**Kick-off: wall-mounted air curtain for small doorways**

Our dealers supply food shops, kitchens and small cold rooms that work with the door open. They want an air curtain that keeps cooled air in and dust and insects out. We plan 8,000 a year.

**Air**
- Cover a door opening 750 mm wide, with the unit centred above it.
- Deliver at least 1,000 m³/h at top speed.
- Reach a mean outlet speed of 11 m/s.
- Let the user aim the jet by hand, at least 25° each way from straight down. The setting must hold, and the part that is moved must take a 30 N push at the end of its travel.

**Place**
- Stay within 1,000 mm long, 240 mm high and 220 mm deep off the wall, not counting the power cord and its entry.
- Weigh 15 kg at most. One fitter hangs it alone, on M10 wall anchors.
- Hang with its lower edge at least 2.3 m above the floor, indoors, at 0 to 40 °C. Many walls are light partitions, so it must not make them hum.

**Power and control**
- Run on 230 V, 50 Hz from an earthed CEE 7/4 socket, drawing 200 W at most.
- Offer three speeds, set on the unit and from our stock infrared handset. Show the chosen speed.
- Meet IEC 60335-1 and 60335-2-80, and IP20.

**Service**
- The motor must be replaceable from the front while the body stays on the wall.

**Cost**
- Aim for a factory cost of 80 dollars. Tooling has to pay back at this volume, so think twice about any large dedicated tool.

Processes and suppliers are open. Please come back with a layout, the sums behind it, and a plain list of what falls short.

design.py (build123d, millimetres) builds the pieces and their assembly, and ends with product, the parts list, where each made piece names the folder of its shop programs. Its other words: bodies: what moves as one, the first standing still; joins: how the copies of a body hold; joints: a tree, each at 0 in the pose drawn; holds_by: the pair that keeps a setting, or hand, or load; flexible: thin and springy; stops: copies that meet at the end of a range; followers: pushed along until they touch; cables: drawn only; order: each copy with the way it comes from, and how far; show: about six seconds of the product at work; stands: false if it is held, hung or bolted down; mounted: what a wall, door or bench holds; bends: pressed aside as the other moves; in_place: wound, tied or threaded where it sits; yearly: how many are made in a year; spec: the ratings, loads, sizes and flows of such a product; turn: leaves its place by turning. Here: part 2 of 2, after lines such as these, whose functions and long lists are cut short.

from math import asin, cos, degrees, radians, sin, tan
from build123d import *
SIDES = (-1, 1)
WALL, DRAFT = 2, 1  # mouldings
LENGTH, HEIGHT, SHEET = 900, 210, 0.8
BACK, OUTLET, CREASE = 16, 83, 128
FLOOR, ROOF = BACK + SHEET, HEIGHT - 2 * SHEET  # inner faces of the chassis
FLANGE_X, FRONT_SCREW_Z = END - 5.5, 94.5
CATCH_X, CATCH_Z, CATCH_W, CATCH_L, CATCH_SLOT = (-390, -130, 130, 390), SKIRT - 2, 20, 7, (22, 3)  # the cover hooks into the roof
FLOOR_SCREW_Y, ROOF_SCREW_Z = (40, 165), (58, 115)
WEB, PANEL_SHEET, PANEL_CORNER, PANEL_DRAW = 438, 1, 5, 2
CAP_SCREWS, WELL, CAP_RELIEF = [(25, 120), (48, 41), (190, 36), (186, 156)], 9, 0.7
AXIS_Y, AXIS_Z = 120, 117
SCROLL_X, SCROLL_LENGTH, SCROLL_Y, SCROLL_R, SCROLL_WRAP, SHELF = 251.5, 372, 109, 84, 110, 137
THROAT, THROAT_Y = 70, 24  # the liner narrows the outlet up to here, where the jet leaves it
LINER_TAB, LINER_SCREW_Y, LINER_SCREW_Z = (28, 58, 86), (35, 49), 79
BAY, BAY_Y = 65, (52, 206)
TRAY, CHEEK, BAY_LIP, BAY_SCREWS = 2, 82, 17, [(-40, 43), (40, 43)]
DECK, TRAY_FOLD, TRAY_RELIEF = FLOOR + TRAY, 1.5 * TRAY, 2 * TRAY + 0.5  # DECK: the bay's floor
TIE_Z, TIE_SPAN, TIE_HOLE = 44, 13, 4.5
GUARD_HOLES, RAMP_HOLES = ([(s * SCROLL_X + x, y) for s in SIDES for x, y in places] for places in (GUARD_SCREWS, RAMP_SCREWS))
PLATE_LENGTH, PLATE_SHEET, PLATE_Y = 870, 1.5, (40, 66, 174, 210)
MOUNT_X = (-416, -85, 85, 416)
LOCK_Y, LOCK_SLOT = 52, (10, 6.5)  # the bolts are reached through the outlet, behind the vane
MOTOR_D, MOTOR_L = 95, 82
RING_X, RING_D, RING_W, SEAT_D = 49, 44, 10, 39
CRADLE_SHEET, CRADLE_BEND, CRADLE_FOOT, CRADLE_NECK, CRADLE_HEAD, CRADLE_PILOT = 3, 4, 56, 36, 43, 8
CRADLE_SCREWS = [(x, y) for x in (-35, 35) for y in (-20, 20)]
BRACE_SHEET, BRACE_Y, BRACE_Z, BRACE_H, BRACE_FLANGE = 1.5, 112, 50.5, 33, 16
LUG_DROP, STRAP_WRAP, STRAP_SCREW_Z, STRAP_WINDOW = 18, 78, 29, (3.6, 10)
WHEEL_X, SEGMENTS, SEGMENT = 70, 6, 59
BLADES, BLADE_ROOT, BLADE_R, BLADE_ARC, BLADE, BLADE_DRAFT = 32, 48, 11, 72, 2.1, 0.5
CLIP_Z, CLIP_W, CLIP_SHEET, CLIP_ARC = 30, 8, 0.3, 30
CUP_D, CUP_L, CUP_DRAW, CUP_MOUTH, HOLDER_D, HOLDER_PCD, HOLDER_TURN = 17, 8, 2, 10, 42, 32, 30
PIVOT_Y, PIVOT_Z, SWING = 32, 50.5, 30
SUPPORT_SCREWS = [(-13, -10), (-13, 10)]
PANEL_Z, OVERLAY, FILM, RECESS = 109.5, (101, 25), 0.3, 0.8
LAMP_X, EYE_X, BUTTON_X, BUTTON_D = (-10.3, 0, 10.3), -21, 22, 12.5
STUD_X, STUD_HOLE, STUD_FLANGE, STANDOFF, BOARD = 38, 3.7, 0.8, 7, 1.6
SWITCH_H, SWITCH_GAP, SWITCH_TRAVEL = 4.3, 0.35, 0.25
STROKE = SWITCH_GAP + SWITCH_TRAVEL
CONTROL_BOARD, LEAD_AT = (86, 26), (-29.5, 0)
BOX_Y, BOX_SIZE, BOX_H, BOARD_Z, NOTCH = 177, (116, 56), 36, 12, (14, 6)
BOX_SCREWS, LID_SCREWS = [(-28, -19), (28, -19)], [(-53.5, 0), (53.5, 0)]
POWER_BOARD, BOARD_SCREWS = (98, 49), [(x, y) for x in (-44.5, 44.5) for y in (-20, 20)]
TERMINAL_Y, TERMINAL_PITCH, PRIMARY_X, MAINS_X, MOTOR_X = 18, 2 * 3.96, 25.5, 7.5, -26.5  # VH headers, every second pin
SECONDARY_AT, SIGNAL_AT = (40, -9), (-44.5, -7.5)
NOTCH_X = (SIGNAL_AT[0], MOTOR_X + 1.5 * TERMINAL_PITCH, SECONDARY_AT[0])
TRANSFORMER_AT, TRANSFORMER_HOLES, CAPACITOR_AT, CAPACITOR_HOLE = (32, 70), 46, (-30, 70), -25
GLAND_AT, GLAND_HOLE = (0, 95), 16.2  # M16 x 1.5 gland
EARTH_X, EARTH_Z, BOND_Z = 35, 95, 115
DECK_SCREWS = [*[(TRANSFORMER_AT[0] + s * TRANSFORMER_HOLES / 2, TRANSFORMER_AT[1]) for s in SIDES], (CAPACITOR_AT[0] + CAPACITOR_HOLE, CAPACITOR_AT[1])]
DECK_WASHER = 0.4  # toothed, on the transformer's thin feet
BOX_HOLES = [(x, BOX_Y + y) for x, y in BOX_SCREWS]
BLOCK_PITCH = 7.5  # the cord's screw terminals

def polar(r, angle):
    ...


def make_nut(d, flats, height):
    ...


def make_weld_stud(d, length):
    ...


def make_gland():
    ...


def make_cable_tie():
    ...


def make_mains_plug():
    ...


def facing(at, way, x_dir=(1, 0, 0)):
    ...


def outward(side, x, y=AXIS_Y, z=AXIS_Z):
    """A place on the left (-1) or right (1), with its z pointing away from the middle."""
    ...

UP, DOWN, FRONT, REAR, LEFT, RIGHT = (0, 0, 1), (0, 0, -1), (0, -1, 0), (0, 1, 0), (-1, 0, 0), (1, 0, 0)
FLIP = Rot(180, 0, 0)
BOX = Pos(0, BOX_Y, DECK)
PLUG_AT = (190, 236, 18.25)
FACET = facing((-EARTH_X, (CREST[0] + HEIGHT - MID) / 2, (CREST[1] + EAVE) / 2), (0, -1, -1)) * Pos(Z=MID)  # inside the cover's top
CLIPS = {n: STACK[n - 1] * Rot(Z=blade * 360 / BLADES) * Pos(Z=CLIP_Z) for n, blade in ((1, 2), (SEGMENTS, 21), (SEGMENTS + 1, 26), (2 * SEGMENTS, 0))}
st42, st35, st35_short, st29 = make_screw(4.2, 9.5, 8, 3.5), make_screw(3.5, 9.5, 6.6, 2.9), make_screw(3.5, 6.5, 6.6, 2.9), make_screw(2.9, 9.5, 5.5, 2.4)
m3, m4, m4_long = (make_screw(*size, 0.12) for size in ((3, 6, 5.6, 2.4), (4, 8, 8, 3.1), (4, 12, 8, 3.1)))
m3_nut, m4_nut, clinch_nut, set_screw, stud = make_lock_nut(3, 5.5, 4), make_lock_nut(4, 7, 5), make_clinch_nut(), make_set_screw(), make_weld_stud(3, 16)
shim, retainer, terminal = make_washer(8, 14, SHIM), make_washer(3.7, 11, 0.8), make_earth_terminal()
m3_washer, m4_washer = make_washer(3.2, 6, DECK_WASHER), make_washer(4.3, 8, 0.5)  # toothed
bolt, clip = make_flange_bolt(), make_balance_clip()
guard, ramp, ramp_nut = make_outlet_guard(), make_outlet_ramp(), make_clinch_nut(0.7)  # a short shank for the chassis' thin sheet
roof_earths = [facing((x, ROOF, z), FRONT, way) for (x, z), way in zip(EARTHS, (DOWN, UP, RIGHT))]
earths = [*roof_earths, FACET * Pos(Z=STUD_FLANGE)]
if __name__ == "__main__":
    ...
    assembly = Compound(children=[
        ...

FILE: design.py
        facing((GLAND_AT[0], ROOF + SHEET, GLAND_AT[1]), REAR) * make_gland(),  # Gland-1
        facing((GLAND_AT[0], ROOF, GLAND_AT[1]), FRONT) * make_nut(16, 22, 5),  # Gland nut-1
        facing(PLUG_AT, RIGHT, REAR) * make_mains_plug(),  # Mains plug-1
        Pos(0, BAY_Y[0], TIE_Z) * make_cable_tie(),  # Cable tie-1
        *[at * Pos(Z=-SHEET) * FLIP * m4 for at in roof_earths],  # Earth screw
        FACET * make_weld_stud(4, 10),  # Earth stud-1

        *[at * m4_washer for at in earths],  # Toothed washer
        *[at * Pos(Z=0.5) * terminal for at in earths],  # Earth terminal
        *[at * Pos(Z=0.5 + SHEET) * m4_nut for at in earths],  # Earth nut
        *[facing((s * RING_X, AXIS_Y - SHEET, AXIS_Z + STRAP_SCREW_Z), FRONT) * m4 for s in SIDES],  # Strap screw
        *[facing((s * RING_X, AXIS_Y + SHEET, AXIS_Z + STRAP_SCREW_Z), REAR) * m4_nut for s in SIDES],  # Strap nut
        *[facing((x, AXIS_Y + y, BACK), DOWN) * m4_long for x, y in CRADLE_SCREWS],  # Cradle screw
        *[Pos(x, AXIS_Y + y, DECK + CRADLE_SHEET) * m4_nut for x, y in CRADLE_SCREWS],  # Cradle nut
        *[facing((x, LOCK_Y, BACK - PLATE_SHEET), DOWN) * clinch_nut for x in MOUNT_X],  # Clinch nut
        *[Pos(x, LOCK_Y, FLOOR) * bolt for x in MOUNT_X],  # Lock screw
        *[facing((x, y, BACK), DOWN) * st42 for x, y in GUARD_HOLES],  # Guard screw
        *[facing((x, y, BACK), DOWN) * ramp_nut for x, y in RAMP_HOLES],  # Ramp nut
        *[Pos(x, y, FLOOR + SHEET) * bolt for x, y in RAMP_HOLES],  # Ramp screw
        *[facing((s * FLANGE_X, 0, FRONT_SCREW_Z), FRONT) * st42 for s in SIDES],  # Front screw
        *[facing((s * FLANGE_X, y, BACK), DOWN) * st42 for s in SIDES for y in FLOOR_SCREW_Y],  # Back screw
        *[facing((s * FLANGE_X, ROOF + SHEET, z), REAR) * st42 for s in SIDES for z in ROOF_SCREW_Z],  # Roof screw
        *[outward(s, WEB + PANEL_SHEET, y, LINER_SCREW_Z) * m4 for s in SIDES for y in LINER_SCREW_Y],  # Liner screw
        *[outward(s, WEB - SHEET, y, LINER_SCREW_Z) * FLIP * m4_nut for s in SIDES for y in LINER_SCREW_Y],  # Liner nut
        *[Pos(x, y, THROAT + SHEET) * m4_washer for x, y in BAY_SCREWS],  # Bay washer
        *[Pos(x, y, THROAT + SHEET + 0.5) * m4 for x, y in BAY_SCREWS],  # Bay screw
        *[outward(s, WEB + PANEL_SHEET + SHEET) * at * st35_short for s in SIDES for at in PolarLocations(HOLDER_PCD / 2, 3, s * HOLDER_TURN)],  # Holder screw
        *[outward(s, WEB + PANEL_SHEET, PIVOT_Y + y, PIVOT_Z + z) * st35 for s in SIDES for y, z in SUPPORT_SCREWS],  # Support screw
        *[outward(s, WEB + PANEL_SHEET + WALL, y, z) * st35 for s in SIDES for y, z in CAP_SCREWS],  # End screw
        *[Pos(x, y, DECK + SHEET) * m3_washer for x, y in DECK_SCREWS[:2]],  # Deck washer
        *[Pos(x, y, DECK + grip) * m3 for (x, y), grip in zip(DECK_SCREWS, (SHEET + DECK_WASHER, SHEET + DECK_WASHER, WALL))],  # Deck screw
        *[facing((x, y, BACK), DOWN) * st35 for x, y in BOX_HOLES],  # Box screw
        *[BOX * Pos(x, y, BOARD_Z + BOARD) * st29 for x, y in BOARD_SCREWS],  # Board screw
        *[BOX * Pos(x, y, BOX_H + WALL) * st29 for x, y in LID_SCREWS],  # Lid screw
    ])


def made(name, material, finish):
    return {name: {"folder": name.lower().replace(" ", "_"), "material": material, "finish": finish}}


def thread(male, d, pitch, start, end):
    return {"male": male, "d": d, "pitch": pitch, "from": start, "to": end}


def copies(name, count=2, first=1):
    return [f"{name}-{i}" for i in range(first, first + count)]


def put(names, way, travel=30):
    return {"put": [names] if isinstance(names, str) else names, "from": way, "travel": travel}


def both_ends(name, count=1, travel=30):
    return [put(copies(name, count), LEFT, travel), put(copies(name, count, count + 1), RIGHT, travel)]


def wheel_stack(n):
    """The welded pieces of wheel 1 or 2, from left to right."""
    first, last = ("Stub disc", "Hub disc") if n == 1 else ("Hub disc", "Stub disc")
    return [f"{first}-{n}", *copies("Wheel segment", SEGMENTS, (n - 1) * SEGMENTS + 1), f"{last}-{n}"]


def clip_way(i):
    return Plane([*CLIPS.values()][i - 1] * Rot(Z=CLIP_ARC / 2 - BLADE_ARC)).x_dir


def wheel_steps(n):
    first, last, way = ("stub", "hub", LEFT) if n == 1 else ("hub", "stub", RIGHT)
    return [{"group": f"hub {n}", "steps": [{"put": [f"Hub-{n}", f"Hub disc-{n}"]}, {"put": [f"Hub cushion-{n}"], "in_place": "poured"}]},
            {"group": f"stub {n}", "steps": [{"put": [f"Stub shaft-{n}"]}, put(f"Stub disc-{n}", way)]},
            {"group": f"wheel {n}", "steps": [{"put": [f"@{first} {n}"]}, *[put(s, RIGHT) for s in wheel_stack(n)[1:-1]], put(f"@{last} {n}", RIGHT),
                                              *[put(f"Balance clip-{i}", clip_way(i), 12) for i in (2 * n - 1, 2 * n)]]}]


def lead(colour, *stops, d=2):
    return {"d": d, "finish": f"{colour} plastic", "through": [["casing", at, way] for at, way in stops]}


def through_lid(x):
    """A core's way down through the lid and round into its screw terminal on the power board."""
    y = BOX_Y + TERMINAL_Y
    return ((x, y, DECK + BOX_H + 3), DOWN), ((x, y - 11, HEADERS + 3), DOWN), ((x, y - 3, HEADERS - 3), REAR)


def through_notch(notch_x, x, y=TERMINAL_Y):
    """A lead's way through the box's wall and under the lid to its header."""
    return ((notch_x, NOTCH_Y, NOTCH_Z), REAR), ((x, BOX_Y + y - 7, NOTCH_Z), REAR), ((x, BOX_Y + y, HEADERS), DOWN)


def on_motor(x, angle):
    out = polar(1, angle)
    return (x, AXIS_Y + out.X * (MOTOR_D / 2 - 1), AXIS_Z + out.Y * (MOTOR_D / 2 - 1)), (0, out.X, out.Y)


HEADERS, NOTCH_Y, NOTCH_Z = DECK + BOARD_Z + BOARD + 8, BOX_Y - BOX_SIZE[1] / 2, DECK + BOX_H - 3
UNDER_BRACE = DECK + CRADLE_SHEET + 6
CORD_END = ((GLAND_AT[0], ROOF - 10, GLAND_AT[1]), FRONT)
STEEL, GALVANISED, WHITE, IVORY = "steel DC01", "galvanised steel DX51D", "#e4e5e8 paint", "#dededa plastic"

product = {
    "name": "Air curtain",
    "yearly": 8000,
    "pieces": {
        **made("Front cover", STEEL, WHITE), **made("Liner", STEEL, WHITE),
        **made("Outlet ramp", STEEL, WHITE), **made("Outlet guard", "mild steel S235", "zinc steel"),
        **made("Chassis", GALVANISED, WHITE), **made("Scroll", GALVANISED, WHITE), **made("Bay wall", GALVANISED, WHITE),  # zinc guards the laps and hollows
        **made("Left end panel", STEEL, WHITE), **made("Right end panel", STEEL, WHITE),
        **made("Left end cap", "ABS", IVORY), **made("Right end cap", "ABS", IVORY),
        **made("Wall plate", GALVANISED, "zinc steel"), **made("Cradle", GALVANISED, "zinc steel"), **made("Cradle brace", GALVANISED, "zinc steel"),
        **made("Clamp strap", GALVANISED, "zinc steel"), **made("Bearing holder", STEEL, "zinc steel"),
        **made("Damping ring", "rubber NBR", "black rubber"), **made("Bearing seat", "rubber NBR", "black rubber"),
        # The wheels' grade is ABS with 20% glass fibre, annealed after welding
        **made("Wheel segment", "ABS", "black plastic"), **made("Hub disc", "ABS", "black plastic"), **made("Stub disc", "ABS", "black plastic"),
        **made("Hub cushion", "TPU", "black rubber"), **made("Hub", "free-cutting steel 11SMnPb30", "zinc steel"),
        **made("Stub shaft", "bolt steel 23MnB4", "steel"),
        **made("Vane", "aluminium 6063-T6", WHITE), **made("Vane plug", "ABS", IVORY), **made("Vane support", "ABS", IVORY),
        **made("Overlay", "PET", "#474d59 plastic"), **made("Lens frame", "PC", "clear"), **made("Button", "ABS", "#d4a80f plastic"),
        **made("Button pad", "foam", "black rubber"), **made("Control box", "ABS V0", IVORY), **made("Box lid", "ABS V0", IVORY),
        **made("Control board", "FR4", "green plastic"), **made("Power board", "FR4", "green plastic"),
        **{name: {"bought": "double-shaft capacitor-run fan motor 230 V 150 W 1350 rpm, three speeds, with thermal protector",
                  "finish": finish, "material": finish, "grams": grams} for name, finish, grams in (("Motor", "aluminium", 2600), ("Motor shaft", "steel", 95))},
        **{name: {"bought": "tactile switch 6 x 6 x 4.3, 1.6 N, with return dome", "finish": "black plastic", "grams": 0.2} for name in ("Switch", "Switch plunger")},
        "Bush": {"bought": "self-aligning sintered bronze fan bush 6 x 13 x 7, sized and oil-impregnated", "finish": "bronze", "material": "sintered bronze", "grams": 4},
        "Transformer": {"bought": "transformer EI35 230 V to 9 V 2 VA with thermal fuse", "finish": "zinc steel", "grams": 110},
        "Capacitor": {"bought": "motor run capacitor CBB61 3 uF 450 V", "finish": "black plastic", "grams": 28},
        "Mains plug": {"bought": "mains plug CEE 7/4 on a cord 3 x 0.75 mm2", "finish": "white plastic", "grams": 120},
        "Gland": {"bought": "GLAND M16"},
        "Gland nut": {"bought": "gland lock nut M16 x 1.5", "finish": "black plastic", "material": "PA6", "grams": 1, "threads": [thread(False, 16, 1.5, (0, 0, 0), (0, 0, 5))]},
        "Cable tie": {"bought": "cable tie 3.6 x 100", "finish": "white plastic", "material": "PA6", "grams": 0.4, "flexible": True},
        "Earth terminal": {"bought": "earth ring terminal M4", "finish": "brass", "material": "brass", "grams": 1},
        **{f"{use} washer": {"bought": "toothed lock washer DIN 6797 A 4.3", "finish": "zinc steel", "material": "steel", "grams": 0.2} for use in ("Toothed", "Bay")},
        "Deck washer": {"bought": "toothed lock washer DIN 6797 A 3.2", "finish": "zinc steel", "material": "steel", "grams": 0.05},
        "Balance clip": {"bought": "fan balancing clip 0.3 g", "finish": "stainless steel", "material": "stainless spring steel 301", "grams": 0.3, "flexible": True},
        "Pivot washer": {"bought": "large washer ISO 7093 3.7 x 11", "finish": "zinc steel", "material": "steel", "grams": 0.5},

        "Shim": {"bought": "shim washer DIN 988 8 x 14 x 0.3", "finish": "stainless steel", "material": "stainless steel 304", "grams": 0.25},
        **{f"{use} stud": {"bought": f"weld stud ISO 13918 PT M{d} x {length}", "finish": "steel", "material": "mild steel S235", "grams": 1,
                           "threads": [thread(True, d, pitch, (0, 0, 1.5), (0, 0, length))]} for use, d, pitch, length in (("Weld", 3, 0.5, 16), ("Earth", 4, 0.7, 10))},
        "Wave washer": {"bought": "light wave spring washer 8.4 x 14 x 0.15, free height 1.2, 40 N/mm", "finish": "stainless steel", "material": "stainless spring steel 301", "grams": 0.15},
        "Set screw": {"bought": "ISO4026 M4x6"},  # with a thread-locking patch
        **{f"{use} screw": {"bought": "serrated flange bolt DIN 6921 M5 x 10", "finish": "zinc steel", "material": "steel", "grams": 4,
                       "threads": [thread(True, 5, 0.8, (0, 0, 0), (0, 0, -10))]} for use in ("Lock", "Ramp")},
        "Clinch nut": {"bought": "CLINCH M5"}, "Ramp nut": {"bought": "CLINCH M5"}, "Holder screw": {"bought": "TAPPING 3.5x6.5"},
        "Cradle screw": {"bought": "ISO7045 M4x12"}, "Deck screw": {"bought": "ISO7045 M3x6"}, "Board nut": {"bought": "ISO10511 M3"},
        **{f"{use} nut": {"bought": "ISO10511 M4"} for use in ("Earth", "Strap", "Cradle", "Liner")},
        **{f"{use} screw": {"bought": "ISO7045 M4x8"} for use in ("Earth", "Strap", "Liner", "Bay")},
        **{f"{use} screw": {"bought": "TAPPING 4.2x9.5"} for use in ("Front", "Back", "Roof", "Guard")},
        **{f"{use} screw": {"bought": "TAPPING 3.5x9.5"} for use in ("Pivot", "Support", "End", "Box")},
        **{f"{use} screw": {"bought": "TAPPING 2.9x9.5"} for use in ("Board", "Lid")},
    },
    "bodies": {
        "casing": ["Chassis-1"],
        "rotor": ["Motor shaft-1", *wheel_stack(1), *wheel_stack(2), *copies("Hub"), *copies("Hub cushion"), *copies("Set screw"), *copies("Stub shaft"),
                  *copies("Balance clip", 4)],
        "vane": ["Vane-1", *copies("Vane plug"), *copies("Shim"), *copies("Pivot washer"), *copies("Pivot screw")],
        "button": ["Button-1"],
        "plunger": ["Switch plunger-1"],
    },
    "joins": [
        *[[name, "Chassis-1", "weld"] for name in ("Bay wall-1", *copies("Scroll"))], ["Cradle brace-1", "Cradle-1", "weld"],  # spot welds
        *[["Front cover-1", name, "weld"] for name in (*copies("Weld stud"), "Earth stud-1")],  # capacitor discharge
        *[[a, b, "weld"] for n in (1, 2) for a, b in zip(wheel_stack(n), wheel_stack(n)[1:])],  # ultrasonic
        *[[f"Balance clip-{i}", f"Wheel segment-{n}", "clamp"] for i, n in enumerate(CLIPS, 1)],
        *[[f"{a}-{n}", f"{b}-{n}", "overmould"] for n in (1, 2) for a, b in (("Hub cushion", "Hub"), ("Hub cushion", "Hub disc"), ("Stub disc", "Stub shaft"))],
        *[[name, "Vane-1", "press"] for name in copies("Vane plug")],  # light, against rattle: the oval carries the torque, the supports trap the vane
        *[[name, "Chassis-1", "press"] for name in copies("Ramp nut", 4)],
        *[[name, "Wall plate-1", "press"] for name in copies("Clinch nut", 4)],  # the sheet flows into the nut's knurl and undercut
        ["Overlay-1", "Front cover-1", "glue"],  # self-adhesive
        ["Switch-1", "Control board-1", "solder"], ["Cable tie-1", "Bay wall-1", "tie"],
    ],
    "joints": [
        {"name": "fan", "type": "hinge", "on": "casing", "moves": "rotor", "at": (0, AXIS_Y, AXIS_Z), "axis": LEFT},
        {"name": "aim", "type": "hinge", "on": "casing", "moves": "vane", "at": (0, PIVOT_Y, PIVOT_Z), "axis": RIGHT, "range": [-SWING, SWING],
         "holds_by": ["Wave washer-1", "Shim-1"]},  # both ends hold alike, each pressed with 20 N
        {"name": "press", "type": "slide", "on": "casing", "moves": "button", "at": (BUTTON_X, 0, PANEL_Z), "axis": REAR, "range": [0, STROKE]},
        {"name": "click", "type": "slide", "on": "casing", "moves": "plunger", "at": (BUTTON_X, 0, PANEL_Z), "axis": REAR, "range": [0, SWITCH_TRAVEL]},
    ],
    "followers": [{"joint": "click", "between": ["Switch plunger-1", "Button-1"], "toward": -1}],
    "bends": [["Button pad-1", "Button-1"]],

    "stops": [
        *[{"joint": "aim", "at": s * SWING, "between": ["Vane plug-1", "Vane support-1"]} for s in SIDES],
        {"joint": "press", "at": 0, "between": ["Button-1", "Front cover-1"]},
        {"joint": "press", "at": STROKE, "between": ["Button-1", "Switch plunger-1"]},  # the plunger has then bottomed in its switch
    ],
    "cables": [  # the cord's cores end in ferrules, the other leads in rings or in plugs that latch on the boards' headers
        lead("white", ((PLUG_AT[0] - 28, *PLUG_AT[1:]), LEFT), ((40, 268, 65), (-1, 0, 1)), ((GLAND_AT[0], HEIGHT + 26, GLAND_AT[1]), FRONT), CORD_END, d=6.8),
        lead("blue", CORD_END, *through_lid(MAINS_X)),
        lead("brown", CORD_END, *through_lid(MAINS_X + BLOCK_PITCH)),
        lead("green", CORD_END, ((-8, 188, 80), DOWN), ((-25, 197, 66), (-1, 1, 0)),  # a loop, so that it goes taut last if the cord slips
             ((-EARTH_X, ROOF - 2, EARTH_Z - 15), UP)),
        lead("green", on_motor(30, 20), ((EARTH_X, ROOF - 2, EARTH_Z + 15), DOWN)),
        lead("green", ((15 - EARTH_X, ROOF - 2, BOND_Z), RIGHT), ((20, 194, 140), UP),
             ((FACET * Pos(15, 0, 2.8)).position, LEFT)),  # the cover's: long enough to fold it back over the roof, too short to reach a wheel
        *[lead(colour, on_motor(2.5 * i - 23, -85), *through_notch(NOTCH_X[1] + 2.5 * (i - 1.5), MOTOR_X + i * TERMINAL_PITCH))
          for i, colour in enumerate(("red", "grey", "black", "blue"))],  # low, medium, high, common
        *[lead("orange", on_motor(x, 225), ((x, CAPACITOR_AT[1], DECK + 30), DOWN)) for x in (-30, -24)],
        *[lead(colour, ((SECONDARY_AT[0] + dx - 3, TRANSFORMER_AT[1] + 15, DECK + 22), REAR), ((SECONDARY_AT[0] + dx - 12, BRACE_Y, UNDER_BRACE), REAR),
               *through_notch(SECONDARY_AT[0] + dx, x, y), d=1.6)
          for colour, dx, x, y in (("yellow", 1.5, *SECONDARY_AT), ("yellow", 4, SECONDARY_AT[0] + 2.5, SECONDARY_AT[1]),
                                   ("blue", -4, PRIMARY_X, TERMINAL_Y), ("brown", -1.5, PRIMARY_X + TERMINAL_PITCH, TERMINAL_Y))],
        lead("grey", ((LEAD_AT[0], RECESS + SHEET + STANDOFF + BOARD, PANEL_Z + LEAD_AT[1]), REAR),  # five cores between the boards
             ((0, 30, 108), RIGHT), ((34, 44, 94), (0, 1, -1)),  # slack to swing the cover up and unplug it, too little to reach a wheel
             ((4, BAY_Y[0] + TRAY + 4, THROAT - 4), (-1, 0, -2)),
             ((0, BAY_Y[0] + TRAY + 2.1, TIE_Z), DOWN), ((-2, 74, DECK + 10), REAR), ((-15, BRACE_Y, UNDER_BRACE), REAR),
             ((SIGNAL_AT[0], NOTCH_Y, NOTCH_Z), REAR), ((SIGNAL_AT[0], BOX_Y + SIGNAL_AT[1], HEADERS), DOWN), d=4),
    ],
    "order": [
        {"put": ["Chassis-1"]}, put(copies("Ramp nut", 4), DOWN), put("Bay wall-1", UP, 150), put(copies("Scroll"), UP, 150),
        {"group": "cradle", "steps": [{"put": ["Cradle-1"]}, put("Cradle brace-1", REAR, 50)]},
        put("@cradle", UP, 150), put(copies("Cradle screw", 4), DOWN), put(copies("Cradle nut", 4), UP),
        put("Control box-1", UP, 150), put(copies("Box screw"), DOWN), put("Power board-1", UP, 150), put(copies("Board screw", 4), UP),
        put(["Transformer-1", "Capacitor-1"], UP, 150), put(copies("Deck washer"), UP, 50), put(copies("Deck screw", 3), UP, 50),
        put("Gland-1", REAR), put("Gland nut-1", FRONT),
        put("Mains plug-1", REAR),  # its cord goes through the gland with bare ends, gets ferrules and ring, and is screwed to the terminals
        put(copies("Earth screw", 3), REAR), put(copies("Toothed washer", 3), FRONT), put("Earth terminal-1", FRONT), put("Earth nut-1", FRONT),
        put(copies("Outlet guard"), UP, 150), put(copies("Guard screw", 6), DOWN),
        put("Liner-1", FRONT, 80), put(copies("Bay washer"), UP), put(copies("Bay screw"), UP), {"put": ["Cable tie-1"], "in_place": "threaded"},
        put("Left end panel-1", LEFT), put("Right end panel-1", RIGHT),
        put(copies("Back screw", 4), DOWN), put(copies("Roof screw", 4), REAR), *both_ends("Liner screw", 2),
        *[{"put": copies("Liner nut", 2, n), "path": [(x, 0, 0), (0, 0, 100)]} for n, x in ((1, 15), (3, -15))],
        *wheel_steps(1), *wheel_steps(2),
        {"group": "drive", "steps": [{"put": ["Motor-1", "Motor shaft-1"]}, *both_ends("Damping ring", travel=45),
                                     put("@wheel 1", LEFT, 40), put("@wheel 2", RIGHT, 40), put(copies("Set screw"), UP, 70)]},
        put("@drive", UP, 140),
        *[{"put": [f"Clamp strap-{n}", f"Clamp strap-{n + 2}"], "path": [(0, 0, -2.5), (0, 12 * s, 0), (0, 0, 100)],  # hooked on the lugs and swung shut
           "turn": {"at": (0, AXIS_Y + s * RING_D / 2, AXIS_Z - LUG_DROP), "axis": (-s, 0, 0), "angle": 55}} for n, s in ((1, 1), (2, -1))],
        put(copies("Strap screw"), FRONT), put(copies("Strap nut"), REAR),
        put(copies("Earth terminal", 2, 2), FRONT, 15), put(copies("Earth nut", 2, 2), FRONT, 15),  # and the leads are plugged into the power board
        {"put": ["Box lid-1"], "turn": {"at": (0, NOTCH_Y, DECK + BOX_H), "axis": RIGHT, "angle": 65}, "path": [(0, 22, 0), (0, 0, 140)]},
        put(copies("Lid screw"), UP),
        *[step for n, way in ((1, LEFT), (2, RIGHT)) for step in (
            {"group": f"bearing {n}", "steps": [{"put": [f"Bush-{n}"]}, put(f"Bearing seat-{n}", way), put(f"Bearing holder-{n}", way)]},
            put(f"@bearing {n}", way))],
        *both_ends("Holder screw", 3),
        {"group": "vane", "steps": [{"put": ["Vane-1"]}, *both_ends("Vane plug"), *both_ends("Shim"), *both_ends("Wave washer"), put("Shim-3", LEFT),
                                    put("Shim-4", RIGHT), *both_ends("Vane support"), *both_ends("Pivot washer"), *both_ends("Pivot screw")]},
        put("@vane", FRONT, 70), *both_ends("Support screw", 2),
        put("Left end cap-1", LEFT), put("Right end cap-1", RIGHT), *both_ends("End screw", 4),
        {"group": "board", "steps": [{"put": ["Control board-1"]}, put(["Switch-1", "Switch plunger-1"], FRONT), put("Button pad-1", FRONT)]},
        {"group": "cover", "steps": [{"put": ["Front cover-1"]}, put(copies("Weld stud"), REAR), put("Earth stud-1", (0, -1, -1)),
                                     put("Lens frame-1", REAR), put("Button-1", REAR), put("@board", REAR), put(copies("Board nut"), REAR), put("Overlay-1", FRONT),
                                     *[put(f"{name}-4", (0, -1, -1)) for name in ("Toothed washer", "Earth terminal", "Earth nut")]]},
        {"put": ["@cover"], "turn": {"at": (0, HEIGHT - SHEET, CATCH_Z), "axis": LEFT, "angle": 15},  # hooked into the roof and swung shut
         "path": [Plane.YZ.from_local_coords(polar(9, -15)), (0, 0, 120)]},
        put(copies("Front screw"), FRONT),
        {"group": "plate", "steps": [{"put": ["Wall plate-1"]}, put(copies("Clinch nut", 4), DOWN)]},
        {"put": ["@plate"], "path": [(0, -9.5, 0), (0, 0, -30)]},  # on site the plate is anchored first and the closed body is hung on it
        {"put": copies("Lock screw", 4), "path": [(0, 0, 12), (0, -70, 0)]},
        put(copies("Outlet ramp"), FRONT, 70), {"put": copies("Ramp screw", 4), "path": [(0, 0, 12), (0, -70, 0)]},
    ],
    "show": [
        {"move": {"press": STROKE}, "seconds": 0.3}, {"move": {"press": 0}, "light": True, "seconds": 0.3},
        {"move": {"fan": 720}, "light": True, "seconds": 1.5, "steady": True},
        {"move": {"fan": 1440, "aim": SWING}, "light": True, "seconds": 1.5, "steady": True},
        {"move": {"fan": 2160, "aim": -SWING}, "light": True, "seconds": 1.5, "steady": True},
        {"move": {"fan": 2880, "aim": 0}, "light": True, "seconds": 1.5, "steady": True},
    ],
    "stands": False,
    "mounted": ["Wall plate-1"],  # by the installer's anchors, with the outlet down
    "spec": {"size": [LENGTH, None, 190], "grams": 12600, "volts": 230, "watts": 150, "ip": 20,
             "loads": [{"on": "Motor-1", "newtons": 36, "way": FRONT, "at": (0, AXIS_Y, AXIS_Z)},  # weights, when it hangs on the wall
                       {"on": "Chassis-1", "newtons": 126, "way": FRONT, "at": (0, AXIS_Y, BACK)}],
             "flows": [{"of": "air", "bar": 0.001, "in": (SCROLL_X, 70, 170), "out": (SCROLL_X, 10, 35)}]},
}
